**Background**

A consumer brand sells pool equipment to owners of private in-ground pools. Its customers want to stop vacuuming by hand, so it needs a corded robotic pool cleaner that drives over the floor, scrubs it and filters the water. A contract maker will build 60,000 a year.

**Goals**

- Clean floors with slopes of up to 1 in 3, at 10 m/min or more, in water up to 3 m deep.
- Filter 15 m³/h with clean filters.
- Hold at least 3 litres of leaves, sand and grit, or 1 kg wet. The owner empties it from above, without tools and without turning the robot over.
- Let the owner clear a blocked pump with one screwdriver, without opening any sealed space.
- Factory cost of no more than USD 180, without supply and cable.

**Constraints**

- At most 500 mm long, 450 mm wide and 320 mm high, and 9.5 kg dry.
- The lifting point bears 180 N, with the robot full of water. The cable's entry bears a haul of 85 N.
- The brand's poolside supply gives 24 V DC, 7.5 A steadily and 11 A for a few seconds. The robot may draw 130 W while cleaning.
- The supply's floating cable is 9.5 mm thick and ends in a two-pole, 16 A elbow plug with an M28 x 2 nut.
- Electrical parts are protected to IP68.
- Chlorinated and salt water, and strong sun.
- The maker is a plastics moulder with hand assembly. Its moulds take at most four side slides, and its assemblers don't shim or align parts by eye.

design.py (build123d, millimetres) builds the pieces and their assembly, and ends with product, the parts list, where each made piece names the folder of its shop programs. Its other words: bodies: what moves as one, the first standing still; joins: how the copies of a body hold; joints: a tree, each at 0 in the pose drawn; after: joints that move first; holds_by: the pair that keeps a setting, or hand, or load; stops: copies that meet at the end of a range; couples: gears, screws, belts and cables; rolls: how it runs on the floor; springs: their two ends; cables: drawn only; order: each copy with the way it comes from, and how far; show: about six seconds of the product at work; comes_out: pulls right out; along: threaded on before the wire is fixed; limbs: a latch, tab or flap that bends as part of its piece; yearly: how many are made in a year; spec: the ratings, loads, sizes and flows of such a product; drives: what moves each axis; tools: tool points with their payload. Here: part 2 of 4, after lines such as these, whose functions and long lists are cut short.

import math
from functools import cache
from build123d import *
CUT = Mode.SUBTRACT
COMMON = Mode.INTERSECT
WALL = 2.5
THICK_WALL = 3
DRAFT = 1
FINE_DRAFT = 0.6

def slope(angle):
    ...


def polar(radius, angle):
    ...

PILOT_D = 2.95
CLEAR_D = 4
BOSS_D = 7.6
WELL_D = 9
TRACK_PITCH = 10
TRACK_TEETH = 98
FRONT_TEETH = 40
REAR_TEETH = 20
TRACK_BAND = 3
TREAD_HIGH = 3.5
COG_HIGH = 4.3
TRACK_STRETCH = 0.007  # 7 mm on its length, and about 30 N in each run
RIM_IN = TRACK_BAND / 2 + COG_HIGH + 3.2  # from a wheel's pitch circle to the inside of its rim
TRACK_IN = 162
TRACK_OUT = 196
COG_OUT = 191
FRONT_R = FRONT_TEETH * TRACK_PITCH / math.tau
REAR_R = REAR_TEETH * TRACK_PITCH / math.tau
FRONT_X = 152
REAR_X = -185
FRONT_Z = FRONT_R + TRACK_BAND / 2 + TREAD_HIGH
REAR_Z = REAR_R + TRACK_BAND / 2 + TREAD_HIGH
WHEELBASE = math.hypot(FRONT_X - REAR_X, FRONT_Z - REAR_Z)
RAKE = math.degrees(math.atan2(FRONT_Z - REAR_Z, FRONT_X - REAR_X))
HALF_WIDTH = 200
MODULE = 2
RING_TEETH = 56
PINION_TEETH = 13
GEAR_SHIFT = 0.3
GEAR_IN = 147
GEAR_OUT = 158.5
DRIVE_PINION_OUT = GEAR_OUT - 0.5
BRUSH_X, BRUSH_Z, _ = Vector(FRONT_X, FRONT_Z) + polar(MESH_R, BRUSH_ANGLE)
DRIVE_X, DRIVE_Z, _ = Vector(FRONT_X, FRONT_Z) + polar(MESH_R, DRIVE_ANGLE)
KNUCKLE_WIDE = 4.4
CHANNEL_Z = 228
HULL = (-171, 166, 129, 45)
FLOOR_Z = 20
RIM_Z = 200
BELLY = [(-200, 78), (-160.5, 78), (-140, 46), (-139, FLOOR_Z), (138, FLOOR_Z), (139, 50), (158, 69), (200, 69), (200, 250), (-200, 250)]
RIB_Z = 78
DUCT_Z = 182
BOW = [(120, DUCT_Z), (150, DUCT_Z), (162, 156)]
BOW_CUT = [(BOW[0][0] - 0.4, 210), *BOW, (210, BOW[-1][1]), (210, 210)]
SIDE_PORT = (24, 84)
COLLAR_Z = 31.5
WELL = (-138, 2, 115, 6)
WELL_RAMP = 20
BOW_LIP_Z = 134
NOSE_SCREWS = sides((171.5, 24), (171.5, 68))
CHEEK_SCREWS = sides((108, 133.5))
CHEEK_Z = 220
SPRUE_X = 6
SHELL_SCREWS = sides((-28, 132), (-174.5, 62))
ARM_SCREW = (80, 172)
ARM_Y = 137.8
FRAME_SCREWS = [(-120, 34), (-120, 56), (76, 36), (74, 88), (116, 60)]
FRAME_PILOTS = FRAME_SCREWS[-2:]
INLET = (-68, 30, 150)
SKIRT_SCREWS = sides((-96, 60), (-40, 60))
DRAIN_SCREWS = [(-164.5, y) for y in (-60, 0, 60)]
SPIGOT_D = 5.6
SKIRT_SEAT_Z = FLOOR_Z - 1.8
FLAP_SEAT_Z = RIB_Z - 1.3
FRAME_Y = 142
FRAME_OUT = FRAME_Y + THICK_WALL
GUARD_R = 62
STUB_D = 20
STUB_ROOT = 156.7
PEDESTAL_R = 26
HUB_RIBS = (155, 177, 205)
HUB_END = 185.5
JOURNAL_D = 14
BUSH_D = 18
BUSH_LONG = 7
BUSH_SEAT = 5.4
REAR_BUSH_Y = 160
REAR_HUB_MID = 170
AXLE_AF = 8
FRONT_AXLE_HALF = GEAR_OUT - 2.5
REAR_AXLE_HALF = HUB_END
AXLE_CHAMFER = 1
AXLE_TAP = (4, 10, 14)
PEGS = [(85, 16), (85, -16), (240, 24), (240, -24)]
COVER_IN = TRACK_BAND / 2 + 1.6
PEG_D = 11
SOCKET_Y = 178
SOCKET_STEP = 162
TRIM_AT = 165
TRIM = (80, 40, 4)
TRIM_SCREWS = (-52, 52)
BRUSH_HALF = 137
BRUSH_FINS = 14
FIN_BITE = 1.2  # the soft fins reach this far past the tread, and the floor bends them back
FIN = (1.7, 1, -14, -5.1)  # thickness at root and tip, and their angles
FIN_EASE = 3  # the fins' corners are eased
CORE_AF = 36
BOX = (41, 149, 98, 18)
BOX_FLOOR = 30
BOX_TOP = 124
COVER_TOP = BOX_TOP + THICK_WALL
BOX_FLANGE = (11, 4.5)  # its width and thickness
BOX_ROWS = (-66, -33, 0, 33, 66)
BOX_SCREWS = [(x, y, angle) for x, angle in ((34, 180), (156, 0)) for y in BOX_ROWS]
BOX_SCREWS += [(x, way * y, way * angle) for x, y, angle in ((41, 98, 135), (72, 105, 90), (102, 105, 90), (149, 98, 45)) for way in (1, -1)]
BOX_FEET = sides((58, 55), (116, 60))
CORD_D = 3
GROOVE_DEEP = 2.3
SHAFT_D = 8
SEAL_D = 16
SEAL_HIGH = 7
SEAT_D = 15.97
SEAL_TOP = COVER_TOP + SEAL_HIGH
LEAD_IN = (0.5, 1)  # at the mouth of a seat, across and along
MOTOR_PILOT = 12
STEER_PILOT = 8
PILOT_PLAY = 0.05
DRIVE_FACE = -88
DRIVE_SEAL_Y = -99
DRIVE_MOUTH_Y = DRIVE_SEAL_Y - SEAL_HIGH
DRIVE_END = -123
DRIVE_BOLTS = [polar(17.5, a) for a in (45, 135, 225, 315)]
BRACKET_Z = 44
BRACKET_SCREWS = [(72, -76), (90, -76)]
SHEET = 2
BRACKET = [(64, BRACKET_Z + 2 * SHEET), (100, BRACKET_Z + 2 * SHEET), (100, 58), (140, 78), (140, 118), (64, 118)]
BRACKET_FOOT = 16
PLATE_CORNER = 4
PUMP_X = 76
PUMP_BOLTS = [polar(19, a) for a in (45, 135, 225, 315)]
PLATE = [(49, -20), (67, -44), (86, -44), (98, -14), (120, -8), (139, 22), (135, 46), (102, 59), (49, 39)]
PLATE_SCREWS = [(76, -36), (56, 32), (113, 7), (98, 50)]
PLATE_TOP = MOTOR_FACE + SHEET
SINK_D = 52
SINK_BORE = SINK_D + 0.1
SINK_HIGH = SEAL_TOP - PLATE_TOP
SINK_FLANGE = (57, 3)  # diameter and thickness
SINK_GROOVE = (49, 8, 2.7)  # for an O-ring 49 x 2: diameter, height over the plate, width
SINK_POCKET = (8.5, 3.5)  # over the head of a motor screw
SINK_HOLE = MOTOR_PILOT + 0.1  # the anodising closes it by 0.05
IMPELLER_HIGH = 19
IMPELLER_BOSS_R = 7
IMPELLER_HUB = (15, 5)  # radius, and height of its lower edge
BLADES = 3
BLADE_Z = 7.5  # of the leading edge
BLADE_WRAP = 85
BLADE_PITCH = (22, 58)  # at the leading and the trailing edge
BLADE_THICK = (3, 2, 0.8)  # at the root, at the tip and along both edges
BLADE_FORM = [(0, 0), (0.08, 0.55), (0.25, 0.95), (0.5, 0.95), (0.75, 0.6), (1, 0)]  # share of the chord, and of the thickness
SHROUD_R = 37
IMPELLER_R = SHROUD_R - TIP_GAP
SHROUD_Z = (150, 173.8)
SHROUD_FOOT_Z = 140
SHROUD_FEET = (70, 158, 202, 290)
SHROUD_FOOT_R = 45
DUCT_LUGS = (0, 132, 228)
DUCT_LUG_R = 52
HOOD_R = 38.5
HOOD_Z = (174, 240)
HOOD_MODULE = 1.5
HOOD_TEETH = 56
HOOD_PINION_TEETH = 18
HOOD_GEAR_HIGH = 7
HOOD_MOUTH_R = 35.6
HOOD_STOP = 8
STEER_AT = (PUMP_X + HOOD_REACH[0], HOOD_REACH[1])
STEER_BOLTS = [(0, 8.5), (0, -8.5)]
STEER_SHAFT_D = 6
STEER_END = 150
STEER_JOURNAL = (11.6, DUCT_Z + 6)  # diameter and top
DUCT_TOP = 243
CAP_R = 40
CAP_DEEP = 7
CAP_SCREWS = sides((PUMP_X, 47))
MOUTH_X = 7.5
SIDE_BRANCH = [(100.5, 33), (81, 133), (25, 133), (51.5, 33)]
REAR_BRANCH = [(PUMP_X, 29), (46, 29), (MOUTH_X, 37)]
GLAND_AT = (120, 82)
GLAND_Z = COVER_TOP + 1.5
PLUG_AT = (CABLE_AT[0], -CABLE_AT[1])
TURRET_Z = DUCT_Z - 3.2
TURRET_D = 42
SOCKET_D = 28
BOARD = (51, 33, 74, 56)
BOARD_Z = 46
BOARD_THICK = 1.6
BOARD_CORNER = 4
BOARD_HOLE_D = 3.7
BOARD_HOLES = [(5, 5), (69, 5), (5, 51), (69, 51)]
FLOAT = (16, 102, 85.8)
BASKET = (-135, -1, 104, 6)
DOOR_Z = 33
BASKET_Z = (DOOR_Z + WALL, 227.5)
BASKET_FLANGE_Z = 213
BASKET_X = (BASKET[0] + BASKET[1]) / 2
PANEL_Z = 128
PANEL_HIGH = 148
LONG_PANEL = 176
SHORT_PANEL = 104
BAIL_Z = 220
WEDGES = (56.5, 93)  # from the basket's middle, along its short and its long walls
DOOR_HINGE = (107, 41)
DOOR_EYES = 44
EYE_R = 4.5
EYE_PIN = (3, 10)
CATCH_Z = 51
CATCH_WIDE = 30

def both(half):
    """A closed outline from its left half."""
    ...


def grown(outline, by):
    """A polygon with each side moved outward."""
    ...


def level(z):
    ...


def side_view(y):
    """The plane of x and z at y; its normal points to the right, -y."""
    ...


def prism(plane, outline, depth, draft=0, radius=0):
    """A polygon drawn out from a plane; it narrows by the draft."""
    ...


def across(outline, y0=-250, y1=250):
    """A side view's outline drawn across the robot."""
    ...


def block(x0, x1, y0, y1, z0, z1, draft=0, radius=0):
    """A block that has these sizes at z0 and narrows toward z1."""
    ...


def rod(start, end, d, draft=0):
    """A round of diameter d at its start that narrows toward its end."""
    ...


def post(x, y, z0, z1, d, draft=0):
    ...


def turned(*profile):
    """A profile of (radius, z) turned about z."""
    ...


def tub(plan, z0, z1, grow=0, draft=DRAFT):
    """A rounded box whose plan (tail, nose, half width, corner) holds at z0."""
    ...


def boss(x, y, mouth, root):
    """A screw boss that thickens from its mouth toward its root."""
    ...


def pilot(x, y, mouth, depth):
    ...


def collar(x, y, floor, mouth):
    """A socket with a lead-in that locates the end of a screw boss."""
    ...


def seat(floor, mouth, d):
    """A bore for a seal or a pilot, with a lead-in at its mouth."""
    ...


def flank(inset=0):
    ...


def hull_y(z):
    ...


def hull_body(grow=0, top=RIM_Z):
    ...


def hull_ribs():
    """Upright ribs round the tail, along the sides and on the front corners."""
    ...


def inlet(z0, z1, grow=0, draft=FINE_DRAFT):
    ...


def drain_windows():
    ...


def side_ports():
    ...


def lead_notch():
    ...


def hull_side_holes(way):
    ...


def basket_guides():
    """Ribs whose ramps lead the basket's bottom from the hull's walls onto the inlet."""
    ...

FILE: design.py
def make_hull():
    """Flooded hull: basket well behind, motor bay in front, a rim flange that meets the shells."""
    floor, lip = FLOOR_Z + THICK_WALL, BOW_LIP_Z + THICK_WALL
    side_bosses = [(x, FRAME_Y, z, 13) for x, z in FRAME_SCREWS] + [(ARM_SCREW[0], ARM_Y, ARM_SCREW[1], 11.1)]
    with BuildPart() as flange:
        add(block(-220, BOW[0][0] + 5, -160, 160, RIM_Z - THICK_WALL, RIM_Z))
        add(flank(WALL + 1.2), mode=COMMON)
        add([block(-13, 100, way * 135, way * 170, 190, 210) for way in (1, -1)], mode=CUT)
    with BuildPart() as room:
        add(hull_body(-THICK_WALL, RIM_Z + 10))
        add(inlet(FLOOR_Z, COLLAR_Z, WALL), mode=CUT)
        add([boss(x, y, DOOR_Z, FLOOR_Z) for x, y in SKIRT_SCREWS], mode=CUT)
        add([boss(x, y, 91, 70) for x, y in DRAIN_SCREWS], mode=CUT)
        add(basket_guides() + [collar(x, y, floor, floor + 3.5) for x, y in BOX_FEET if y < 0], mode=CUT)
        for way in (1, -1):
            add([block(x - 1.3, x + 1.3, way * 100, way * 130, FLOOR_Z, 42, FINE_DRAFT) for x in (FLOAT[0] - 1.3, FLOAT[1] + 1.3)], mode=CUT)
    with BuildPart() as hull:
        add(hull_body())
        add(flange.part)
        add(hull_ribs())
        add(block(160, 177, -78, 78, BOW_LIP_Z, lip, radius=3))
        for x, y in SHELL_SCREWS:
            reach = (x - 3.8, x + 3.8, math.copysign(127, y), y + math.copysign(3.8, y)) if abs(y) > 100 else (x - 3.8, -169, y - 3.8, y + 3.8)
            add(block(*reach, RIM_Z - 1, RIM_Z - 14, FINE_DRAFT, 1))
        add([rod((x, way * y, z), (x, way * 124.5, z), BOSS_D, -DRAFT) for x, y, z, _ in side_bosses for way in (1, -1)])
        add([post(x, y, FLOOR_Z, SKIRT_SEAT_Z, SPIGOT_D) for x, y in SKIRT_SCREWS] + [post(x, y, RIB_Z, FLAP_SEAT_Z, SPIGOT_D) for x, y in DRAIN_SCREWS])
        add([post(SPRUE_X, 0, FLOOR_Z, SKIRT_SEAT_Z, 10, 30), *(boss(x, y, CHEEK_Z, RIM_Z) for x, y in CHEEK_SCREWS)])
        add(room.part, mode=CUT)
        add([post(SPRUE_X, 0, floor, floor - 1.5, 8, 30), across([(164.8, lip), (170, lip), (170, 160), (164.5, 160)], -78, 78)], mode=CUT)
        add([across(BOW_CUT), side_ports(), lead_notch(), inlet(FLOOR_Z - 1, DOOR_Z + 1), *drain_windows()], mode=CUT)
        add([*hull_side_holes(1), *hull_side_holes(-1)], mode=CUT)
        add([rod((x, way * (y + 0.1), z), (x, way * (y - deep), z), PILOT_D, FINE_DRAFT) for x, y, z, deep in side_bosses for way in (1, -1)], mode=CUT)
        add([pilot(x, y, RIM_Z, -15) for x, y in SHELL_SCREWS], mode=CUT)
        add([pilot(x, y, SKIRT_SEAT_Z, 16) for x, y in SKIRT_SCREWS] + [pilot(x, y, FLAP_SEAT_Z, 15) for x, y in DRAIN_SCREWS], mode=CUT)
        add([post(x, y, RIM_Z - 4, CHEEK_Z, CLEAR_D - 0.2, -FINE_DRAFT) for x, y in CHEEK_SCREWS], mode=CUT)
        add([post(x, y, FLOOR_Z - 1, floor + 1, CLEAR_D) for x, y in BOX_FEET], mode=CUT)
        add([post(x, y, BOW_LIP_Z - 1, BOW_LIP_Z + 4, CLEAR_D) for x, y in NOSE_SCREWS] + [block(168, 182, -2, 2, BOW_LIP_Z - 1, BOW_LIP_Z + 4, radius=1.5)], mode=CUT)
    return hull.part


def make_well_frame():
    """It shuts the hull round the basket, up to the basket's flange, so that the pump draws only through the filter."""
    top, edge, wall, foot = RIM_Z + WALL, WELL[2], HULL[2] - THICK_WALL - 0.5, RIM_Z - WELL_RAMP
    eye = DOOR_EYES + KNUCKLE_WIDE + 0.2
    with BuildPart() as frame:
        add(tub(HULL, RIM_Z, top))
        add([post(x, y, RIM_Z, top, WELL_D + 5) for x, y in SHELL_SCREWS])
        add(block(MOUTH_X - 0.4, 200, -150, 150, RIM_Z, top), mode=CUT)
        add(tub(WELL, top, BASKET_FLANGE_Z - 0.3, 2.7, FINE_DRAFT))
        add([tub(WELL, RIM_Z, BASKET_FLANGE_Z, 0, -FINE_DRAFT), tub(WELL, BASKET_FLANGE_Z - 3.3, BASKET_FLANGE_Z, 0, -28)], mode=CUT)
        add([post(x, y, RIM_Z, top, CLEAR_D) for x, y in SHELL_SCREWS], mode=CUT)
        # Ramps underneath lead the basket's catch and hinge eyes into the well as it is lifted
        for x, way in ((BASKET_X, -1), (BASKET_X - eye, 1), (BASKET_X + eye, 1)):
            ramp_ = [(way * y, z) for y, z in ((edge, RIM_Z), (wall, RIM_Z), (wall - 0.4, foot), (wall - 1.4, foot))]
            add(prism(Plane.YZ.offset(x - 2), ramp_, 4) & block(x - 1.1, x + 1.1, -150, 150, RIM_Z, foot, FINE_DRAFT))
    return frame.part


def make_inlet_skirt():
    """Soft skirt round the inlet that gathers the suction near the floor."""
    x = INLET[0]
    plan = (x - 37, x + 37, 92, 8)
    with BuildPart() as skirt_:
        add(tub(plan, FLOOR_Z, 8, draft=3))
        add(tub(plan, FLOOR_Z - 2, 7, -1.8, draft=2), mode=CUT)
        add([inlet(0, 30, 0.5, 0), *(post(a, b, 10, 30, SPIGOT_D + 0.1) for a, b in SKIRT_SCREWS)], mode=CUT)
    return skirt_.part


def drain_line():
    (knee, top), (foot, low) = BELLY[1:3]
    return [(knee - 9, top), (knee, top), (foot - 0.6, low + 0.9)]


def make_drain_flap():
    """Suction holds it on the drain grid; in air the water inside pushes it open."""
    line = drain_line()
    (back, top), (knee, _), (foot, low) = line
    with BuildPart() as flap:
        add(across([*line, (foot - 1.2, low - 0.9), (knee - 0.8, top - 1.5), (back, top - 1.5)], -80, 80))
        add([post(x, y, top + 1, top - 12, SPIGOT_D + 0.1) for x, y in DRAIN_SCREWS], mode=CUT)
        add([post(x, y, top - 1.5, top - 14, 9.2) for x, y in DRAIN_SCREWS], mode=CUT)
    return flap.part


def make_float():
    """Closed-cell block beside the motor box; the four floats leave the robot about 5 N heavy in water."""
    with BuildPart() as foam:
        with BuildSketch():
            RectangleRounded(FLOAT[1] - FLOAT[0], FLOAT[2], 4)
        extrude(amount=12.6, both=True, taper=DRAFT)
    return foam.part


def raked(along, off=0):
    """The place in the side view that lies so far along and off the line from the rear axle to the front one."""
    spot = Vector(along, off).rotate(Axis.Z, RAKE)
    return REAR_X + spot.X, REAR_Z + spot.Y


def teardrop(front, rear, z=0):
    """Two arcs round the axles and their tangents, with the rear axle at the origin."""
    angle = math.degrees(math.acos((rear - front) / WHEELBASE))
    big, small = Vector(WHEELBASE) + polar(front, angle), Vector(*polar(rear, angle))
    with BuildSketch(level(z)) as shape:
        with BuildLine():
            Line(small, big)
            ThreePointArc(big, (WHEELBASE + front, 0), (big.X, -big.Y))
            Line((big.X, -big.Y), (small.X, -small.Y))
            ThreePointArc((small.X, -small.Y), (-rear, 0), small)
        make_face()
    return shape.sketch


def bush_seats(driven):
    return [(BRUSH_X, BRUSH_Z, FRAME_OUT), (REAR_X, REAR_Z, REAR_BUSH_Y)] + [(DRIVE_X, DRIVE_Z, FRAME_OUT)] * driven


def release_slots():
    """Through these a screwdriver frees the barbs of the cover's rear pegs."""
    rake = Pos(REAR_X, REAR_Z) * Rot(0, 0, RAKE)
    return [rake * block(x - 2.8, x + 2.8, y, y + math.copysign(9.6, y), FRAME_Y - 1, SOCKET_STEP, FINE_DRAFT) for x, y in PEGS if x < TRIM_AT]


def hub_ribs():
    """A low hub on the guard's inner face, and three ribs from the stub's cone to the screws; they bear the track's pull."""
    hub = turned((PEDESTAL_R - 1.2, FRAME_Y), (PEDESTAL_R + 2, FRAME_Y), (PEDESTAL_R, FRAME_Y - 3.7), (PEDESTAL_R - 1, FRAME_Y - 3.7))
    web = across([(13, STUB_ROOT - 2), (PEDESTAL_R - 0.5, FRAME_Y + 1.5), (72, FRAME_Y + 1.5), (71.8, FRAME_Y - 1), (58, FRAME_Y - 11), (22, FRAME_Y - 11), (13.5, FRAME_Y - 2)])
    rib = web & block(0, 80, -1.4, 1.4, STUB_ROOT, FRAME_Y - 12, FINE_DRAFT)
    return [Pos(FRONT_X, FRONT_Z) * part for part in (hub, *(Rot(0, 0, a) * rib for a in HUB_RIBS))]


def side_frame(driven):
    """Side frame: rear arm, gear guard with the stub axle on a cone, and sockets for the cover. Its z is the distance from the centre plane."""
    rake = Pos(REAR_X, REAR_Z) * Rot(0, 0, RAKE)
    long, wide, thick = TRIM
    inner = FRAME_Y - 4
    with BuildPart() as ribs:
        loft([teardrop(48, 24, FRAME_OUT), teardrop(47.8, 23.8, FRAME_OUT + 11)], ruled=True)
        loft([teardrop(48 - WALL, 24 - WALL, FRAME_OUT), teardrop(48.2 - WALL, 24.2 - WALL, FRAME_OUT + 11)], ruled=True, mode=CUT)
        add([block(x - 1, x + 1, -24 - x * 0.06, 24 + x * 0.06, FRAME_OUT, FRAME_OUT + 10, FINE_DRAFT) for x in (26, 46)])
        add(block(10, 46, -1, 1, FRAME_OUT, FRAME_OUT + 10, FINE_DRAFT))
        add(post(WHEELBASE, 0, FRAME_Y, 170, 2 * GUARD_R + 5, -DRAFT), mode=CUT)
        add(block(TRIM_AT - long / 2 - 2.2, TRIM_AT + long / 2 + 2.2, -wide / 2 - 2.2, wide / 2 + 2.2, FRAME_OUT, FRAME_OUT + thick, DRAFT))
        add(block(TRIM_AT - long / 2 - 0.2, TRIM_AT + long / 2 + 0.2, -wide / 2 - 0.2, wide / 2 + 0.2, FRAME_OUT, FRAME_OUT + 5, -DRAFT), mode=CUT)
    with BuildPart() as frame:
        extrude(rake * teardrop(48, 24, FRAME_Y), amount=THICK_WALL, dir=(0, 0, 1))
        add(post(FRONT_X, FRONT_Z, FRAME_Y, FRAME_OUT, 2 * GUARD_R))
        add(post(FRONT_X, FRONT_Z, FRAME_Y, FRAME_Y - 3, 2 * GUARD_R - 1, 3) - post(FRONT_X, FRONT_Z, FRAME_Y, inner, 2 * GUARD_R - 7, -3))
        add(rake * ribs.part)
        add(Pos(FRONT_X, FRONT_Z) * turned((0, FRAME_OUT), (PEDESTAL_R, FRAME_OUT), (STUB_D / 2 + 3, STUB_ROOT), (0, STUB_ROOT)))
        add(post(FRONT_X, FRONT_Z, STUB_ROOT, HUB_END + 0.3, STUB_D, FINE_DRAFT))
        add([post(x, z, FRAME_Y, end, BUSH_D + 6, DRAFT) for x, z, top in bush_seats(driven) for end in (inner, top)])
        add([post(*raked(*peg), FRAME_OUT, SOCKET_Y, PEG_D + 6.5, FINE_DRAFT) for peg in PEGS])
        add([boss(*raked(TRIM_AT + a), FRAME_OUT + thick, FRAME_Y - 6) for a in TRIM_SCREWS])
        add(Pos(FRONT_X, FRONT_Z) * turned((0, FRAME_Y), (PEDESTAL_R - 1.2, FRAME_Y), (STUB_D / 2 + 1.8, STUB_ROOT - THICK_WALL), (0, STUB_ROOT - THICK_WALL)), mode=CUT)
        add(post(FRONT_X, FRONT_Z, FRAME_Y, HUB_END - WALL, STUB_D - 2 * WALL + 0.4, FINE_DRAFT) - boss(FRONT_X, FRONT_Z, HUB_END - 13, HUB_END), mode=CUT)
        add(hub_ribs() + [collar(x, z, FRAME_Y, FRAME_Y - 3.5) for x, z in FRAME_PILOTS])
        for x, z, top in bush_seats(driven):
            add([post(x, z, top, inner, BUSH_D), post(x, z, top - BUSH_SEAT, inner - 1, BUSH_D + 1.3, -DRAFT), block(x, x + 13, z - 1.15, z + 1.15, top, top - 2.3)], mode=CUT)
        for peg in PEGS:
            add([post(*raked(*peg), SOCKET_Y, SOCKET_STEP, PEG_D + 0.3, FINE_DRAFT), post(*raked(*peg), SOCKET_STEP, FRAME_Y - 1, PEG_D + 1.6, -FINE_DRAFT)], mode=CUT)
        add(release_slots() + [post(x, z, FRAME_Y - 1, FRAME_OUT + 1, CLEAR_D) for x, z in FRAME_SCREWS], mode=CUT)
        add([pilot(*raked(TRIM_AT + a), FRAME_OUT + thick, -15) for a in TRIM_SCREWS] + [pilot(FRONT_X, FRONT_Z, HUB_END + 0.3, -15)], mode=CUT)
    return frame.part


def make_right_frame():
    with BuildPart() as frame:
        add(side_frame(True))
    return frame.part


def make_left_frame():
    with BuildPart() as frame:
        add(side_frame(False))
        mirror(about=Plane.XY, mode=Mode.REPLACE)
    return frame.part


def make_trim_weight():
    """It keeps the centre of mass low."""
    with BuildPart() as weight:
        with BuildSketch():
            RectangleRounded(*TRIM[:2], PLATE_CORNER)
        extrude(amount=TRIM[2])
    return weight.part


def make_side_plate():
    """It shuts the trim weight's pocket."""
    with BuildPart() as plate:
        with BuildSketch():
            RectangleRounded(TRIM[0] + 10, TRIM[1] + 6, 4)
            SlotCenterToCenter(TRIM_SCREWS[1] - TRIM_SCREWS[0], 12)
            with Locations(*[(x, 0) for x in TRIM_SCREWS]):
                Circle(CLEAR_D / 2, mode=CUT)
        extrude(amount=WALL)
    return plate.part


def make_bush():
    """Flanged bush, lubricated by the water; a barb and a key hold it in the frame."""
    bore, r, barb = JOURNAL_D / 2 + 0.14, BUSH_D / 2, -BUSH_SEAT - 0.1
    with BuildPart() as bush:
        with BuildSketch(Plane.XZ):
            Polygon((bore + 0.08, -BUSH_LONG), (r - 0.4, -BUSH_LONG), (r + 0.4, barb - 0.3), (r + 0.4, barb), (r, barb), (r, 0), (11, 0), (11, 1.5), (bore + 0.5, 1.5), (bore, 1), align=None)
        revolve(axis=Axis.Z)
        add(block(r - 0.5, 10.6, -1, 1, 0, -2))
    return bush.part


def gear(teeth, module, shift, thin, tip, root, z0, z1):
    """Involute teeth of 20 degrees, thinned for backlash, that narrow from z0 to z1 by the draft."""
    pressure = math.radians(20)
    base = module * teeth / 2 * math.cos(pressure)
    involute = lambda a: math.tan(a) - a
    wires = []
    for z in (z0, z1):
        less = abs(z - z0) * slope(FINE_DRAFT)
        half = lambda r: math.degrees((math.pi / 2 + 2 * shift * math.tan(pressure) - (thin + 2.1 * less) / module) / teeth + involute(pressure) - involute(math.acos(base / max(r, base))))
        low, high = root - less, tip - less
        start = max(low, base)
        edges = []
        for k in range(teeth):
            at = lambda r, way, k=k: Vector(*polar(r, 360 * k / teeth + way * half(r)), z)
            flanks = [[at(r, way) for r in (start, (start + high) / 2, high)] for way in (-1, 1)]
            edges += [Edge.make_line(at(low, -1), at(start, -1))] if low < base else []
            edges += [Edge.make_three_point_arc(*flanks[0]), Edge.make_line(flanks[0][2], flanks[1][2]), Edge.make_three_point_arc(*flanks[1][::-1])]
            edges += [Edge.make_line(at(start, 1), at(low, 1))] if low < base else []
            edges.append(Edge.make_line(at(low, 1), at(low, -1, k + 1)))
        wires.append(Wire(edges))
    return Solid.make_loft(wires, ruled=True)


def spur(teeth, module, shift, z0, z1):
    pitch = module * teeth / 2
    return gear(teeth, module, shift, 0.1, pitch + module * (1 + shift), pitch - module * (1.25 - shift), z0, z1)


def sprocket(teeth, z0, z1):
    """A rim with a groove for each cog of the track."""
    tip = teeth * TRACK_PITCH / math.tau - TRACK_BAND / 2
    root = tip - COG_HIGH - 0.4
    outline = []
    for k in range(teeth):
        middle = 360 * (k + 0.5) / teeth
        outline += [polar(r, middle + math.degrees(half / r)) for r, half in ((root, -2), (tip, -1.4), (tip, 1.4), (root, 2))]
    return prism(level(z0), outline, z1 - z0, FINE_DRAFT)


def hexagon(af, z0, z1, draft=0):
    return prism(level(z0), [polar(af / math.sqrt(3), 60 * k) for k in range(6)], z1 - z0, draft)


def flatted(d, mouth, floor, flats=1):
    """A cored hole for a shaft with one or two flats 1 mm deep, across x; it is snug at its floor."""
    r = d / 2 + 0.04
    return post(0, 0, floor, mouth, 2 * r, -FINE_DRAFT) & block(1 - r if flats == 2 else -d, r - 1, -d, d, floor, mouth, -FINE_DRAFT)


def make_front_wheel():
    """Spoked wheel: a ring gear inboard of the web, the track's rim outboard."""
    web = GEAR_OUT + 0.5
    pitch = MODULE * RING_TEETH / 2
    with BuildPart() as wheel:
        add(post(0, 0, web + WALL, GEAR_IN - 0.5, 2 * GUARD_R + 1, FINE_DRAFT))
        add(gear(RING_TEETH, MODULE, GEAR_SHIFT, -0.4, pitch + MODULE * (1.25 + GEAR_SHIFT), pitch - MODULE * (0.8 - GEAR_SHIFT), GEAR_IN - 1, web), mode=CUT)
        add(sprocket(FRONT_TEETH, web + WALL, COG_OUT + 1) - post(0, 0, web + WALL, TRACK_OUT, 2 * (FRONT_R - RIM_IN), -FINE_DRAFT))
        add([post(0, 0, web, STUB_ROOT + 0.3, STUB_D + 6), post(0, 0, web, HUB_END, STUB_D + 6, FINE_DRAFT)])
        with PolarLocations(0, 4):
            add(block(11, FRONT_R - RIM_IN + 1, -1, 1, web + 1, web + 18, FINE_DRAFT))
        with PolarLocations(0, 4, 45):
            add(prism(level(web - 1), [(20, -5), (41, -23), (49, 0), (41, 23), (20, 5)], 5, radius=4), mode=CUT)
        add(post(0, 0, STUB_ROOT, 190, STUB_D + 0.35, FINE_DRAFT), mode=CUT)
    return wheel.part


def make_rear_wheel():
    """Wheel with an inboard flange, keyed on the hexagon of the rear axle; its hub runs in a bush."""
    flange, shoulder = TRACK_IN - 0.4, REAR_BUSH_Y + 2.3
    rim = REAR_R - RIM_IN
    with BuildPart() as wheel:
        add([sprocket(REAR_TEETH, flange, COG_OUT + 1), post(0, 0, flange, flange - WALL, 2 * REAR_R - 1)])
        add([post(0, 0, HUB_END - WALL, flange - WALL, 2 * rim, -FINE_DRAFT), post(0, 0, HUB_END, TRACK_OUT, 2 * rim, -DRAFT)], mode=CUT)
        add([post(0, 0, HUB_END - 1, shoulder, JOURNAL_D + 2.6, FINE_DRAFT), post(0, 0, shoulder, REAR_BUSH_Y - BUSH_LONG + 1.5, JOURNAL_D + 0.08, FINE_DRAFT)])
        add([hexagon(AXLE_AF + 0.1, REAR_HUB_MID, end, -FINE_DRAFT) for end in (150, 190)], mode=CUT)
    return wheel.part


def make_hub_cap():
    """It keeps a wheel on its axle."""
    with BuildPart() as cap:
        with BuildSketch(Plane.XZ):
            Polygon((2.1, 0), (17, 0), (17, 1.5), (16, 2.5), (2.1, 2.5), align=None)
        revolve(axis=Axis.Z)
    return cap.part


def pinion_blank(hub_end, face):
    with BuildPart() as pinion:
        add(spur(PINION_TEETH, MODULE, GEAR_SHIFT, GEAR_IN, face))
        add(post(0, 0, GEAR_IN, hub_end, JOURNAL_D + 0.12, 0.8))
        add(post(0, 0, GEAR_OUT + 1, GEAR_IN + WALL, 17.8, DRAFT) - post(0, 0, GEAR_IN, GEAR_OUT + 2, JOURNAL_D - 0.6, DRAFT), mode=CUT)
    return pinion.part


def make_brush_pinion():
    """It meshes in the wheel's ring and drives the hexagon of the front axle."""
    with BuildPart() as pinion:
        add(pinion_blank(BRUSH_HALF + 0.2, GEAR_OUT + 0.2))
        add(hexagon(AXLE_AF + 0.08, GEAR_OUT - 2.2, BRUSH_HALF, -FINE_DRAFT), mode=CUT)
    return pinion.part


def make_drive_pinion():
    """Its long hub runs in the frame's bush and floats on the two flats of the gearmotor's shaft."""
    start, floor = 1 - DRIVE_MOUTH_Y, 1.5 - DRIVE_END
    with BuildPart() as pinion:
        add(pinion_blank(start, DRIVE_PINION_OUT))
        add(flatted(SHAFT_D, start - 1, floor, 2), mode=CUT)
        add(post(0, 0, GEAR_OUT + 1, floor + WALL, 9.4, FINE_DRAFT), mode=CUT)
    return pinion.part


def track_place(k):
    """The place of cog k on the pitch line, x pointing outward."""
    wrap = math.acos((REAR_R - FRONT_R) / WHEELBASE)
    run = WHEELBASE * math.sin(wrap)
    length = 2 * (FRONT_R * wrap + run + REAR_R * (math.pi - wrap))
    way = 1 if k <= TRACK_TEETH / 2 else -1
    s = min(k, TRACK_TEETH - k) * length / TRACK_TEETH
    straight = min(max(s - FRONT_R * wrap, 0), run)
    turn = math.degrees(min(s / FRONT_R, wrap) + max(s - FRONT_R * wrap - run, 0) / REAR_R)
    spot = Vector(*polar(REAR_R, turn)) if straight == run else Vector(WHEELBASE) + polar(FRONT_R, turn) + polar(straight, turn + 90)
    return Location((spot.X, way * spot.Y), way * turn)


def make_track():
    """Endless track at its free length, short of its path by TRACK_STRETCH: it is stretched over the wheels, and so is drawn into them."""
    # A round ring is the usual moulding; this one has its running shape, and its pull holds the bends flat as they travel
    half, places = TRACK_BAND / 2, [track_place(k) for k in range(TRACK_TEETH)]
    with BuildPart() as track:
        with BuildSketch(level(TRACK_IN)) as band:
            add(teardrop(FRONT_R + half, REAR_R + half))
            with Locations(*places[1::2]):
                Polygon((0, -4), (half + TREAD_HIGH, -1.2), (half + TREAD_HIGH, 1.2), (0, 4), align=None)
            add(teardrop(FRONT_R - half, REAR_R - half), mode=CUT)
        extrude(band.sketch, amount=TRACK_OUT - TRACK_IN, dir=(0, 0, 1))
        with BuildSketch(level(TRACK_IN)) as cogs:
            with Locations(*places):
                Polygon((-half - COG_HIGH, -1.4), (-0.5, -2.9), (-0.5, 2.9), (-half - COG_HIGH, 1.4), align=None)
        extrude(cogs.sketch, amount=COG_OUT + 0.6 - TRACK_IN, dir=(0, 0, 1))
        scale(by=1 / (1 + TRACK_STRETCH), about=((WHEELBASE + FRONT_R - REAR_R) / 2, 0, COG_OUT + 0.6))
    return track.part


def barb_room(x, y):
    """The strip of a cover's peg that carries its barb."""
    return block(x - 2.2, x + 2.2, y + math.copysign(4.4, y), math.copysign(100, y), SOCKET_STEP - 4, SOCKET_Y)


def make_side_cover():
    """Teardrop cover with a raised border; it keeps the track on its wheels. Its rear pegs lock, and its front ones pull out."""
    front, rear = FRONT_R - COVER_IN, REAR_R - COVER_IN
    rim, face, panel = TRACK_OUT - 3, HALF_WIDTH, HALF_WIDTH - 2.2
    ring = lambda inset, z: teardrop(front - inset, rear - inset, z)
    r, tip = PEG_D / 2, SOCKET_STEP - 4
    barb = lambda crest, root: turned((0, tip), (r - 0.5, tip), (r + 0.6, crest - 0.6), (r + 0.6, crest), (r - 0.5, root), (0, root))
    square, ramped = barb(SOCKET_STEP - 0.15, SOCKET_STEP - 0.15), barb(SOCKET_STEP - 0.75, SOCKET_STEP + 0.35)
    with BuildPart() as cover:
        loft([ring(0, rim), ring(0.2, face - 2), ring(2, face)], ruled=True)
        loft([ring(2.2, rim), ring(2.5, face - 2.2)], ruled=True, mode=CUT)
        loft([ring(6.6, face - 2.2), ring(12.6, panel - 2.2)], ruled=True)
        loft([ring(7, face), ring(13, panel)], ruled=True, mode=CUT)
        for x, y in PEGS:
            add([post(x, y, panel - 1, SOCKET_Y, PEG_D + 2.4, FINE_DRAFT), post(x, y, SOCKET_Y, tip, PEG_D, FINE_DRAFT)])
            add(Pos(x, y) * (square if x < TRIM_AT else ramped) & barb_room(x, y))
            add([post(x, y, tip - 1, panel - 2.2, PEG_D - 3.2, FINE_DRAFT), block(x - 8, x + 8, y - 1, y + 1, tip - 1, SOCKET_Y, FINE_DRAFT)], mode=CUT)
    return cover.part


def roller(axle_z):
    """Half of a brush: a soft sleeve with thin swept fins, keyed on the core's eight sides."""
    root, reach, half = CORE_AF / 2 + 3.5, axle_z + FIN_BITE, BRUSH_HALF / 2 - 0.25
    thick, thin, start, end = FIN
    foot, tip = math.degrees(thick / 2 / root), math.degrees(thin / 2 / reach)
    outline = []
    for k in range(BRUSH_FINS):
        a = 360 * k / BRUSH_FINS
        outline += [polar(root, a + start - foot), polar(reach, a + end - tip), polar(reach, a + end + tip), polar(root, a + start + foot)]
    bore = [polar((CORE_AF / 2) / math.cos(math.pi / 8), 45 * (k + 0.5)) for k in range(8)]
    with BuildPart() as sleeve:
        add(prism(level(-half), outline, 2 * half))
        add(turned((0, -half), (reach - FIN_EASE, -half), (reach + 1, FIN_EASE + 1 - half), (reach + 1, half - FIN_EASE - 1), (reach - FIN_EASE, half), (0, half)), mode=COMMON)
        add([prism(level(way * half), grown(bore, half * slope(0.55) - 0.05), -way * half, 0.55) for way in (1, -1)], mode=CUT)
    return sleeve.part


def make_front_roller():
    with BuildPart() as part:
        add(roller(BRUSH_Z))
    return part.part


def make_rear_roller():
    with BuildPart() as part:
        add(roller(REAR_Z))
    return part.part


def core_section():
    """Outline and holes of the brush core: an octagon on four webs round a hexagon."""
    outline = [polar(CORE_AF / 2 / math.cos(math.pi / 8), 45 * (k + 0.5)) for k in range(8)]
    wall, hub, web = CORE_AF / 2 - 2, 6.6, 0.9
    corner = wall * math.tan(math.pi / 8)
    bay = [(hub, web), (wall, web), (wall, corner), (corner, wall), (web, wall), (web, hub), (hub * 0.74, hub * 0.74)]
    bays = [[tuple(Vector(*p).rotate(Axis.Z, 90 * k))[:2] for p in bay] for k in range(4)]
    return outline, [[polar((AXLE_AF + 0.2) / math.sqrt(3), 60 * k) for k in range(6)], *bays]


def make_brush_core():
    outline, holes = core_section()
    with BuildPart() as core:
        with BuildSketch():
            Polygon(*outline, align=None)
            for hole in holes:
                Polygon(*hole, align=None, mode=CUT)
        extrude(amount=BRUSH_HALF, both=True)
    return core.part


def axle(half):
    """Hexagon bar with a lead-in at each end."""
    corner, tip = AXLE_AF / math.sqrt(3) + 0.3, AXLE_AF / math.sqrt(3) + 0.3 - AXLE_CHAMFER
    with BuildPart() as bar:
        with BuildSketch():
            RegularPolygon(AXLE_AF / 2, 6, major_radius=False)
        extrude(amount=half, both=True)
        add(turned((0, -half), (tip, -half), (corner, AXLE_CHAMFER - half), (corner, half - AXLE_CHAMFER), (tip, half), (0, half)), mode=COMMON)
    return bar.part


def make_front_axle():
    with BuildPart() as bar:
        add(axle(FRONT_AXLE_HALF))
    return bar.part


def make_rear_axle():
    d, thread, drilled = AXLE_TAP
    with BuildPart() as bar:
        add(axle(REAR_AXLE_HALF))
        for way in (1, -1):
            end = way * REAR_AXLE_HALF
            add([post(0, 0, end, end - way * thread, d), post(0, 0, end, end - way * drilled, 3.3)], mode=CUT)
    return bar.part


def box_body(grow=0, top=BOX_TOP):
    with BuildPart() as body:
        add(tub(BOX, top, 0, grow + (top - BOX_TOP) * slope(DRAFT)))
        add(across(grown([(20, BOX_FLOOR), (130, BOX_FLOOR), (131, 54), (160, 83), (160, 160), (20, 160)], grow)), mode=COMMON)
    return body.part


def on_drive(y):
    return DRIVE_X, y, DRIVE_Z


def board_screws():
    return [(BOARD[0] + x, BOARD[1] + y) for x, y in BOARD_HOLES]


def box_bosses():
    """The bosses under the flange, each tied to the wall by a gusset."""
    foot, top = BOX_TOP - 15, BOX_TOP - 1
    gusset = block(-9.5, -2.5, -1.1, 1.1, foot, top, -FINE_DRAFT)
    return [part for x, y, angle in BOX_SCREWS for part in (boss(x, y, foot, top), Pos(x, y) * Rot(0, 0, angle) * gusset)]

def make_motor_box():
    """Dry box for the motors and the board, with a groove for the cord seal. The drive's pilot and its seal sit in line in one wall."""
    floor, (wide, thick) = FLOOR_Z + THICK_WALL, BOX_FLANGE
    inside = THICK_WALL + (BOX_TOP - DRIVE_Z) * slope(DRAFT) - BOX[2]
    with BuildPart() as room:
        add(box_body(-THICK_WALL, BOX_TOP + 5))
        add([boss(x, y, floor + 13.5, BOX_FLOOR) for x, y in BOX_FEET], mode=CUT)
        add([boss(x, y, BRACKET_Z, BOX_FLOOR) for x, y in BRACKET_SCREWS], mode=CUT)
        add([boss(x, y, BOARD_Z, BOX_FLOOR) for x, y in board_screws()], mode=CUT)
    with BuildPart() as box:
        add(box_body())
        add([tub(BOX, BOX_TOP, BOX_TOP - thick, wide), *box_bosses()])
        add([boss(x, y, floor, BOX_FLOOR + 1) for x, y in BOX_FEET])
        add(rod(on_drive(inside - 1), on_drive(DRIVE_MOUTH_Y), SEAL_D + 6.5, DRAFT))
        add(room.part, mode=CUT)
        add(tub(BOX, BOX_TOP + 1, BOX_TOP - GROOVE_DEEP, 3, 0) - tub(BOX, BOX_TOP + 1, BOX_TOP - 3, -1, 0), mode=CUT)
        add([seat(on_drive(DRIVE_SEAL_Y), on_drive(DRIVE_MOUTH_Y), SEAT_D), rod(on_drive(DRIVE_SEAL_Y), on_drive(inside + 1), MOTOR_PILOT + PILOT_PLAY)], mode=CUT)
        add([pilot(x, y, BOX_TOP, -16) for x, y, _ in BOX_SCREWS], mode=CUT)
        add([pilot(x, y, floor, 11) for x, y in BOX_FEET] + [pilot(x, y, BRACKET_Z, -11.7) for x, y in BRACKET_SCREWS], mode=CUT)
        add([pilot(x, y, BOARD_Z, -12.5) for x, y in board_screws()], mode=CUT)
    return box.part


def make_cord_seal():
    """Round cord, squeezed by a quarter in the groove of the motor box."""
    tail, nose, half, corner = BOX
    with BuildPart() as seal:
        with BuildSketch(mode=Mode.PRIVATE) as groove:
            RectangleRounded(nose - tail + 2, 2 * half + 2, corner + 1)
        path = groove.wire()
        with BuildSketch(Plane(path @ 0, z_dir=path % 0)):
            Circle(CORD_D / 2)
        sweep(path=path)
    return seal.part


def shroud_feet():
    return [(PUMP_X + x, y) for x, y in (polar(SHROUD_FOOT_R, a) for a in SHROUD_FEET)]


def duct_screws():
    return [(PUMP_X + x, y) for x, y in (polar(DUCT_LUG_R, a) for a in DUCT_LUGS)]


def cover_ribs():
    """A rim over the cord seal, and ribs from screw to screw that bear the water's pressure."""
    tail, nose, half, _ = BOX
    rim = tub(BOX, COVER_TOP, SEAL_TOP, 3) - tub(BOX, COVER_TOP, SEAL_TOP + 1, 0, -DRAFT)
    ribs = [block(tail - 1, nose + 1, y - 1.2, y + 1.2, COVER_TOP, SEAL_TOP, DRAFT) for y in BOX_ROWS]
    return [rim, *ribs, block(PUMP_X - 1.2, PUMP_X + 1.2, -half - 1, half + 1, COVER_TOP, SEAL_TOP, DRAFT)]


def make_box_cover():
    """Cover of the dry box: a collar for the heat sink, seats for the diverter's pilot and seal, a pad with a recess for the
    gland's O-ring, and a turret that lifts the cable's socket over the duct's floor."""
    shoulder = PLATE_TOP + SINK_FLANGE[1]
    with BuildPart() as cover:
        add([tub(BOX, BOX_TOP, COVER_TOP, BOX_FLANGE[0]), *cover_ribs()])
        add([post(PUMP_X, 0, BOX_TOP, end, SINK_D + 6.6, DRAFT) for end in (shoulder, SEAL_TOP)])
        add([post(*STEER_AT, COVER_TOP, SEAL_TOP, SEAL_D + 6, DRAFT), post(*STEER_AT, BOX_TOP, PLATE_TOP, STEER_PILOT + 3.2, FINE_DRAFT)])
        add([boss(x, y, SHROUD_FOOT_Z, COVER_TOP) for x, y in shroud_feet()])
        add([boss(x, y, end, BOX_TOP + 1) for x, y in PLATE_SCREWS for end in (PLATE_TOP, PLATE_TOP + 14.5)])
        add([post(*PLUG_AT, TURRET_Z, COVER_TOP, TURRET_D, -FINE_DRAFT), post(*GLAND_AT, COVER_TOP, GLAND_Z, 22, DRAFT)])
        add(post(*PLUG_AT, TURRET_Z - THICK_WALL, BOX_TOP, TURRET_D - 2 * THICK_WALL, -FINE_DRAFT), mode=CUT)
        add([seat((PUMP_X, 0, SEAL_TOP), (PUMP_X, 0, shoulder), SINK_BORE), seat((*STEER_AT, COVER_TOP), (*STEER_AT, SEAL_TOP), SEAT_D)], mode=CUT)
        add(seat((*STEER_AT, COVER_TOP), (*STEER_AT, PLATE_TOP), STEER_PILOT + PILOT_PLAY), mode=CUT)
        add([post(*PLUG_AT, BOX_TOP, TURRET_Z, 20.3), post(*GLAND_AT, BOX_TOP, GLAND_Z, 12.2), post(*GLAND_AT, COVER_TOP, GLAND_Z, 17.2)], mode=CUT)
        add([post(x, y, BOX_TOP, COVER_TOP, CLEAR_D) for x, y, _ in BOX_SCREWS], mode=CUT)
        add([pilot(x, y, SHROUD_FOOT_Z, -11.5) for x, y in shroud_feet()] + [pilot(x, y, PLATE_TOP, 12) for x, y in PLATE_SCREWS], mode=CUT)
    return cover.part


def make_heat_sink():
    """It leads the pump motor's 23 W from the motor plate through the cover into the impeller's inflow, at about 0.35 K/W,
    and holds the motor's pilot and the shaft's seal in line. Both faces of the plate have thermal paste."""
    (flange, thick), (groove, low, wide), (pocket, deep) = SINK_FLANGE, SINK_GROOVE, SINK_POCKET
    r, (less, long) = SINK_D / 2, LEAD_IN
    with BuildPart() as sink:
        with BuildSketch(Plane.XZ):
            Polygon(
                (SINK_HOLE / 2 + less, 0), (flange / 2, 0), (flange / 2, thick), (r, thick), (r, low), (groove / 2, low), (groove / 2, low + wide), (r, low + wide),
                (r, SINK_HIGH - long), (r - less, SINK_HIGH), (SINK_HOLE / 2, SINK_HIGH), (SINK_HOLE / 2, less), align=None,
            )
        revolve(axis=Axis.Z)
        add(seat((0, 0, SINK_HIGH - SEAL_HIGH), (0, 0, SINK_HIGH), SEAL_D), mode=CUT)
        add([post(x, y, 0, deep, pocket) for x, y in PUMP_BOLTS], mode=CUT)
    return sink.part


def plate_holes():
    """Holes of the motor plate: x, y, diameter."""
    holes = [(PUMP_X, 0, MOTOR_PILOT + 0.2), (*STEER_AT, STEER_PILOT + 0.2), *((x, y, CLEAR_D) for x, y in PLATE_SCREWS)]
    return holes + [(PUMP_X + x, y, 4.5) for x, y in PUMP_BOLTS] + [(STEER_AT[0] + x, STEER_AT[1] + y, 3.4) for x, y in STEER_BOLTS]


def make_motor_plate():
    """It carries the pump motor and the diverter's gearmotor, and clamps the heat sink under the cover."""
    with BuildPart() as plate:
        with BuildSketch() as blank:
            Polygon(*PLATE, align=None)
            fillet(blank.vertices(), PLATE_CORNER)
            for x, y, d in plate_holes():
                with Locations((x, y)):
                    Circle(d / 2, mode=CUT)
        extrude(amount=SHEET)
    return plate.part


def bracket_holes():
    """Holes in the bracket's upright: x, z, diameter."""
    return [(DRIVE_X, DRIVE_Z, MOTOR_PILOT + 0.2), *((DRIVE_X + x, DRIVE_Z + z, 3.4) for x, z in DRIVE_BOLTS)]


def make_drive_bracket():
    """Torque arm of the drive's gearmotor, whose pilot sits in the box's wall."""
    left, right = BRACKET[0][0], BRACKET[1][0]
    bend = BRACKET_Z + 2 * SHEET
    with BuildPart() as bracket:
        with BuildSketch(side_view(DRIVE_FACE)) as upright:
            Polygon(*BRACKET, align=None)
            fillet([v for v in upright.vertices() if v.Y > bend], PLATE_CORNER)
            for x, z, d in bracket_holes():
                with Locations((x, z)):
                    Circle(d / 2, mode=CUT)
        extrude(amount=SHEET)
        with BuildSketch(Plane.YZ.offset(left)) as foot:
            with Locations((DRIVE_FACE + SHEET, bend)):
                Circle(2 * SHEET)
                Circle(SHEET, mode=CUT)
                Rectangle(2 * SHEET, 2 * SHEET, align=Align.MAX, mode=COMMON)
            with Locations((DRIVE_FACE + SHEET, BRACKET_Z)):
                Rectangle(BRACKET_FOOT, SHEET, align=Align.MIN)
        extrude(foot.sketch, amount=right - left, dir=(1, 0, 0))
        add([post(x, y, BRACKET_Z - 1, bend, CLEAR_D) for x, y in BRACKET_SCREWS], mode=CUT)
    return bracket.part


def make_control_board():
    """The bare board; its sockets lie at PLUGS."""
    with BuildPart() as board:
        with BuildSketch():
            with Locations((BOARD[2] / 2, BOARD[3] / 2)):
                RectangleRounded(*BOARD[2:], BOARD_CORNER)
            with Locations(*BOARD_HOLES):
                Circle(BOARD_HOLE_D / 2, mode=CUT)
        extrude(amount=BOARD_THICK)
    return board.part


def blade_height(along):
    """Height of a blade's middle at a share of its chord; the pitch grows evenly from edge to edge."""
    lead, trail = BLADE_PITCH
    return BLADE_Z + BLADE_WRAP / 360 * along * (lead + (trail - lead) * along / 2)


def blade_section(along, full, drop=None):
    """A blade's section from root to tip; with drop, all from its middle to that height."""
    *thick, edge = BLADE_THICK
    z = blade_height(along)
    ends = [(*polar(r, BLADE_WRAP * (0.5 - along)), (edge + (t - edge) * full) / 2) for r, t in zip((IMPELLER_HUB[0] - 1, IMPELLER_R + 1), thick)]
    low = [(x, y, z - half if drop is None else z) for x, y, half in ends]
    high = [(x, y, z + half if drop is None else drop) for x, y, half in ends]
    return Wire.make_polygon([*low, *high[::-1]])


def make_impeller():
    """Axial impeller with three cambered blades on a hollow hub, on the flat of the motor's shaft."""
    (hub, low), middle = IMPELLER_HUB, blade_height(0.5)
    with BuildPart() as blade:
        add(Solid.make_loft([blade_section(*row) for row in BLADE_FORM]))
        add(post(0, 0, 0, IMPELLER_HIGH, 2 * IMPELLER_R), mode=COMMON)
    with BuildPart() as impeller:
        add([post(0, 0, middle, end, 2 * hub, FINE_DRAFT) for end in (low, IMPELLER_HIGH)])
        add(post(0, 0, low, IMPELLER_HIGH - THICK_WALL, 2 * (hub - WALL), DRAFT), mode=CUT)
        add(post(0, 0, IMPELLER_HIGH, 0, 2 * IMPELLER_BOSS_R, FINE_DRAFT))
        with PolarLocations(0, BLADES):
            add(blade.part)
        add([flatted(SHAFT_D, -1, IMPELLER_HIGH - 3), post(0, 0, 0, 30, 4.3)], mode=CUT)
    return impeller.part


def shroud_windows():
    """The four openings between the shroud's legs, through which the pump draws."""
    spans = zip(SHROUD_FEET, (*SHROUD_FEET[1:], SHROUD_FEET[0] + 360))
    return [prism(level(SHROUD_Z[0]), [polar(5, (a + b) / 2), polar(110, a + 8), polar(110, (a + b) / 2), polar(110, b - 8)], -20, -DRAFT) for a, b in spans]


def make_shroud():
    """Shroud on four legs, with a three-spoked guard and lugs for the duct."""
    low, high = SHROUD_Z
    with BuildPart() as shroud:
        add(post(0, 0, SHROUD_FOOT_Z, high, 2 * (SHROUD_R + 3.1), DRAFT))
        add(shroud_windows(), mode=CUT)
        for a in SHROUD_FEET:
            add(Rot(0, 0, a) * (block(SHROUD_R, SHROUD_FOOT_R + 5, -5.5, 5.5, SHROUD_FOOT_Z, SHROUD_FOOT_Z + WALL, radius=2) - post(SHROUD_FOOT_R, 0, 130, 150, CLEAR_D)))
        for a in DUCT_LUGS:
            x, y = polar(DUCT_LUG_R, a)
            add([Rot(0, 0, a) * block(SHROUD_R, DUCT_LUG_R - 2, -1.3, 1.3, low, high - 1, FINE_DRAFT), boss(x, y, DUCT_Z, low)])
            add([pilot(x, y, DUCT_Z, -11), post(x, y, low - 1, DUCT_Z - 13.5, 4, DRAFT)], mode=CUT)
        add(post(0, 0, SHROUD_FOOT_Z - 1, high + 1, 2 * SHROUD_R + 1, DRAFT), mode=CUT)
        add(post(0, 0, high - 3.5, high - 0.5, 12, DRAFT) - post(0, 0, low, high, 7))
        with PolarLocations(0, 3):
            add(block(5, SHROUD_R + 1, -1, 1, high - 3.5, high - 0.5))
    return shroud.part


def hood_window(depth=30):
    half, top = HOOD_R * math.sin(math.radians(42)), HOOD_Z[1] - 7
    return prism(Plane.YZ.offset(-20), [(-half, DUCT_Z + 4), (half, DUCT_Z + 4), (half, top), (-half, top)], -depth, -DRAFT, 3)


def make_diverter():
    """Hood over the impeller, open at its top; its one window opens the left, rear or right branch. A tooth on its rim homes it on the duct's stops."""
    low, high = HOOD_Z
    with BuildPart() as hood:
        add(spur(HOOD_TEETH, HOOD_MODULE, 0, low, low + HOOD_GEAR_HIGH))
        add(post(0, 0, low, DUCT_TOP - 0.6, 2 * HOOD_R + 0.2, FINE_DRAFT))
        add(post(0, 0, high, DUCT_TOP, 3 * HOOD_R) - block(0, HOOD_R, -HOOD_STOP / 2, HOOD_STOP / 2, high, DUCT_TOP), mode=CUT)
        add([post(0, 0, DUCT_TOP, low - 1, 2 * HOOD_MOUTH_R, -FINE_DRAFT), hood_window()], mode=CUT)
    return hood.part


def make_diverter_pinion():
    """Its long hub stands on the flat of the small gearmotor's shaft; a journal over its teeth runs in the duct's floor and takes their load."""
    low, high, (d, top) = SEAL_TOP + 1, HOOD_Z[0] + HOOD_GEAR_HIGH + 0.7, STEER_JOURNAL
    with BuildPart() as pinion:
        add([spur(HOOD_PINION_TEETH, HOOD_MODULE, 0, HOOD_Z[0], high), post(0, 0, HOOD_Z[0], low, d, FINE_DRAFT)])
        add(post(0, 0, high + 1, HOOD_Z[0] + WALL, 18, DRAFT), mode=CUT)
        add([post(0, 0, HOOD_Z[0], top, d + 0.2, FINE_DRAFT), post(0, 0, top, top + 1, d - 0.1, 30)])
        add([flatted(STEER_SHAFT_D, low - 1, STEER_END), post(0, 0, top + 2, STEER_END + WALL, 7.2, FINE_DRAFT)], mode=CUT)
    return pinion.part


def ramp(drop=0):
    """All that lies under the floor of the rear branch."""
    floor = DUCT_Z + WALL
    return across(grown([(33.5, floor), (MOUTH_X - 5, CHANNEL_Z + WALL + 9), (-20, CHANNEL_Z + WALL + 9), (-20, 160), (160, 160), (160, floor)], -drop))


def wall_end(root, mouth, grow):
    """The end of a branch's wall; the passage inside runs on along the wall, out through the mouth."""
    x, y, _ = Vector(mouth) + (Vector(mouth) - Vector(root)).normalized() * 3 * WALL * (grow < 0)
    return x, y


def rear_branch(grow=0):
    middle, root, mouth = REAR_BRANCH
    return prism(level(DUCT_Z - 1), grown(both([middle, root, wall_end(root, mouth, grow)]), grow), 100, FINE_DRAFT)


def duct_body(grow=0):
    floor = DUCT_Z + WALL - (grow < 0)
    front, front_end, back_end, back = SIDE_BRANCH
    edge = front[1]
    with BuildPart() as side:
        add(prism(level(floor), grown(both([front, wall_end(front, front_end, grow), wall_end(back, back_end, grow), back]), grow), 70, FINE_DRAFT))
        add(prism(Plane.YZ, grown([(-160, 160), (160, 160), (160, 220), (edge, 237), (-edge, 237), (-160, 220)], grow), 150), mode=COMMON)
    with BuildPart() as rear:
        add(rear_branch(grow))
        add(across(grown([(0, 160), (90, 160), (90, DUCT_TOP), (PUMP_X - CAP_R - 0.5, DUCT_TOP), (0, 283.5)], grow)), mode=COMMON)
        add(ramp(grow < 0), mode=CUT)
    with BuildPart() as body:
        add([post(PUMP_X, 0, floor, DUCT_TOP + grow, 2 * (HOOD_R + 3.6 + grow), FINE_DRAFT), side.part, rear.part])
    return body.part


def make_duct():
    """Duct over the diverter, with branches to both side grilles and up to the lid's channel. The hatch in its roof is wider
    round the front, where the diverter's tooth runs between two stops."""
    floor, roof = DUCT_Z + WALL, DUCT_TOP - WALL
    with BuildPart() as duct:
        add(duct_body())
        for a in DUCT_LUGS:
            add(Pos(PUMP_X, 0) * Rot(0, 0, a) * (block(HOOD_R + 1, DUCT_LUG_R + 5, -5, 5, floor, floor + WALL, radius=2) - post(DUCT_LUG_R, 0, 170, 200, CLEAR_D)))
        add(duct_body(-WALL), mode=CUT)
        add([boss(x, y, end, DUCT_TOP - 9) for x, y in CAP_SCREWS for end in (DUCT_TOP, DUCT_TOP - 12)])
        add([pilot(x, y, DUCT_TOP, -13) for x, y in CAP_SCREWS], mode=CUT)
        add(post(PUMP_X, 0, roof, DUCT_TOP, 2 * HOOD_MOUTH_R), mode=CUT)
        add(post(PUMP_X, 0, roof, DUCT_TOP, 2 * HOOD_R) & block(PUMP_X - HOOD_STOP / 2 - 0.05, 130, -50, 50, roof, DUCT_TOP), mode=CUT)
    return duct.part


def make_duct_cap():
    """With the deck and this cap off, a hand clears the impeller through the diverter. Its spigot is the diverter's upper journal."""
    journal, top = 2 * HOOD_MOUTH_R - 1, DUCT_TOP + WALL
    with BuildPart() as cap:
        with BuildSketch(level(DUCT_TOP)):
            Circle(CAP_R)
            SlotCenterToCenter(2 * CAP_SCREWS[0][1], 11, rotation=90)
            with Locations(*[(0, y) for _, y in CAP_SCREWS]):
                Circle(CLEAR_D / 2, mode=CUT)
        extrude(amount=WALL)
        add([post(0, 0, DUCT_TOP, DUCT_TOP + 1 - CAP_DEEP, journal, FINE_DRAFT), post(0, 0, DUCT_TOP + 1 - CAP_DEEP, DUCT_TOP - CAP_DEEP, journal - 0.2, 30)])
        add(post(0, 0, top, top - CAP_DEEP, journal - 2 * WALL, DRAFT), mode=CUT)
    return cap.part


def ramp_hollow():
    return prism(level(DUCT_Z - 1), grown(both(REAR_BRANCH), -WALL), 100, FINE_DRAFT) & ramp(WALL)


def make_duct_floor():
    """Floor of the duct. It shuts the motor bay from wall to wall and down over the bow, and carries the journals of the diverter and its pinion."""
    (step, _), (knee, _), (bow, low) = BOW
    top, inside = DUCT_Z + WALL, hull_y(DUCT_Z) - THICK_WALL - 0.4
    with BuildPart() as floor:
        add(across([(MOUTH_X, DUCT_Z), *BOW[1:], (bow + 2.8, low), (knee + 1.6, top), (MOUTH_X, top)]))
        add(tub(HULL, low, top, -0.4), mode=COMMON)
        add([block(0, step + 0.4, way * inside, way * 140, DUCT_Z, top) for way in (1, -1)], mode=CUT)
        add(block(SIDE_PORT[0] + 0.4, SIDE_PORT[1] - 0.4, -SIDE_BRANCH[1][1], SIDE_BRANCH[1][1], DUCT_Z, top))
        add(block(MOUTH_X, MOUTH_X + WALL + 0.2, -inside, inside, DUCT_Z, RIM_Z + WALL, FINE_DRAFT))
        add(prism(level(DUCT_Z), both(REAR_BRANCH), 100, FINE_DRAFT) & ramp())
        add(post(*STEER_AT, DUCT_Z, STEER_JOURNAL[1], STEER_JOURNAL[0] + 5.4, DRAFT))
        add([post(*STEER_AT, STEER_JOURNAL[1], DUCT_Z, STEER_JOURNAL[0] + 0.15, -FINE_DRAFT), post(*STEER_AT, DUCT_Z, DUCT_Z + 1.2, STEER_JOURNAL[0] + 1.4, 30)], mode=CUT)
        add([ramp_hollow(), post(PUMP_X, 0, 170, 200, 2 * HOOD_R + 0.5), post(*PLUG_AT, 170, 200, SOCKET_D + 0.8)], mode=CUT)
        add([post(x, y, 170, 190, CLEAR_D) for x, y in duct_screws()], mode=CUT)
    return floor.part


def panel_planes():
    """The inside of each wall at a panel's middle, z pointing outward: front, rear, left, right."""
    tail, nose, half, _ = BASKET
    inset = WALL + (BASKET_Z[1] - PANEL_Z) * slope(DRAFT)
    spots = [(nose - inset, 0, 0), (tail + inset, 0, 180), (BASKET_X, half - inset, 90), (BASKET_X, inset - half, 270)]
    return [Plane((x, y, PANEL_Z), x_dir=(*polar(1, a + 90), 0), z_dir=(*polar(1, a), -slope(DRAFT))) for x, y, a in spots]


def pane(wide, grow, z0, z1, draft=0):
    return block(-wide / 2 - grow, wide / 2 + grow, -PANEL_HIGH / 2 - grow, PANEL_HIGH / 2 + grow, z0, z1, draft, max(4 + grow, 2))


def basket_windows(out=6):
    return [plane * pane(wide, 0, -1, out, -2) for plane, wide in zip(panel_planes(), (LONG_PANEL, LONG_PANEL, SHORT_PANEL, SHORT_PANEL))]


def door_eye(x0, x1, outline, bore, way):
    """An eye of the bottom's hinge, from x0 to x1; it thins along the way that it leaves the mould."""
    y, z = DOOR_HINGE
    root = Plane(Vector((x0 + x1) / 2, y, z) - Vector(way) * 8.5, x_dir=(1, 0, 0), z_dir=way)
    with BuildPart() as eye:
        with BuildSketch(Plane.YZ.offset(min(x0, x1) - 1)):
            with Locations(DOOR_HINGE):
                Circle(EYE_R)
            Polygon(*outline, align=None)
            with Locations(DOOR_HINGE):
                Circle(bore / 2, mode=CUT)
        extrude(amount=abs(x1 - x0) + 2)
        half = abs(x1 - x0) / 2 + 0.09
        add(root * block(-half, half, -10, 10, 0, 15, FINE_DRAFT), mode=COMMON)
    return eye.part


def basket_wedges():
    """Ribs beside the windows that bring the basket to the middle of the well before its flange passes duct and shell."""
    tail, nose, half, _ = BASKET
    blade = lambda middle: [(middle - 1.1, 100), (middle + 1.1, 100), (middle + 1.1, BASKET_FLANGE_Z + 1), (middle - 1.1, BASKET_FLANGE_Z + 1)]
    blades = [prism(side_view(way * (half - 4)), blade(BASKET_X + x), -way * 20, DRAFT) for x in (WEDGES[0], -WEDGES[0]) for way in (1, -1)]
    blades += [prism(Plane.YZ.offset(x - way * 4), blade(y), way * 10, DRAFT) for y in (WEDGES[1], -WEDGES[1]) for x, way in ((nose, 1), (tail, -1))]
    with BuildPart() as wedges:
        for z, (back, front, side, _), less in ((105, BASKET, 3), (145, WELL, 0.7), (BASKET_FLANGE_Z + 0.5, WELL, 0.7)):
            with BuildSketch(level(z)):
                Polygon(*both([(front - less, side - less), (back + less, side - less)]), align=None)
        loft(ruled=True)
        add(blades[0] + blades[1:], mode=COMMON)
    return wedges.part


def make_basket():
    """Frame of the filter basket: four windows, a flange for the handle, eyes and a catch for the bottom."""
    tail, nose, half, _ = BASKET
    low, high = BASKET_Z
    y, z = DOOR_HINGE
    with BuildPart() as basket:
        add(tub(BASKET, high, low))
        add([block(tail - 7.5, nose + 7.5, -WELL[2] - 2.7, WELL[2] + 2.7, BASKET_FLANGE_Z, BASKET_FLANGE_Z + WALL, radius=8), basket_wedges()])
        add(rod((tail - WALL, 0, BAIL_Z), (nose + WALL, 0, BAIL_Z), 9.4))
        for way in (1, -1):
            x = BASKET_X + way * DOOR_EYES
            add(door_eye(x, x + way * KNUCKLE_WIDE, [(y, z - 4.49), (y, z + 4.4), (half - 4, z + 7), (half - 4, z - 4.7)], EYE_PIN[0] + 0.25, (0, 1, 0)))
        add(prism(Plane.YZ.offset(BASKET_X - CATCH_WIDE / 2), [(4 - half, CATCH_Z), (0.4 - half, CATCH_Z), (0.4 - half, CATCH_Z - 1), (4 - half, CATCH_Z - 6)], CATCH_WIDE))
        add(tub(BASKET, high + 1, low - 1, -WALL), mode=CUT)
        add([*basket_windows(), rod((tail - 5, 0, BAIL_Z), (nose + 5, 0, BAIL_Z), EYE_PIN[0] + 0.25)], mode=CUT)
    return basket.part
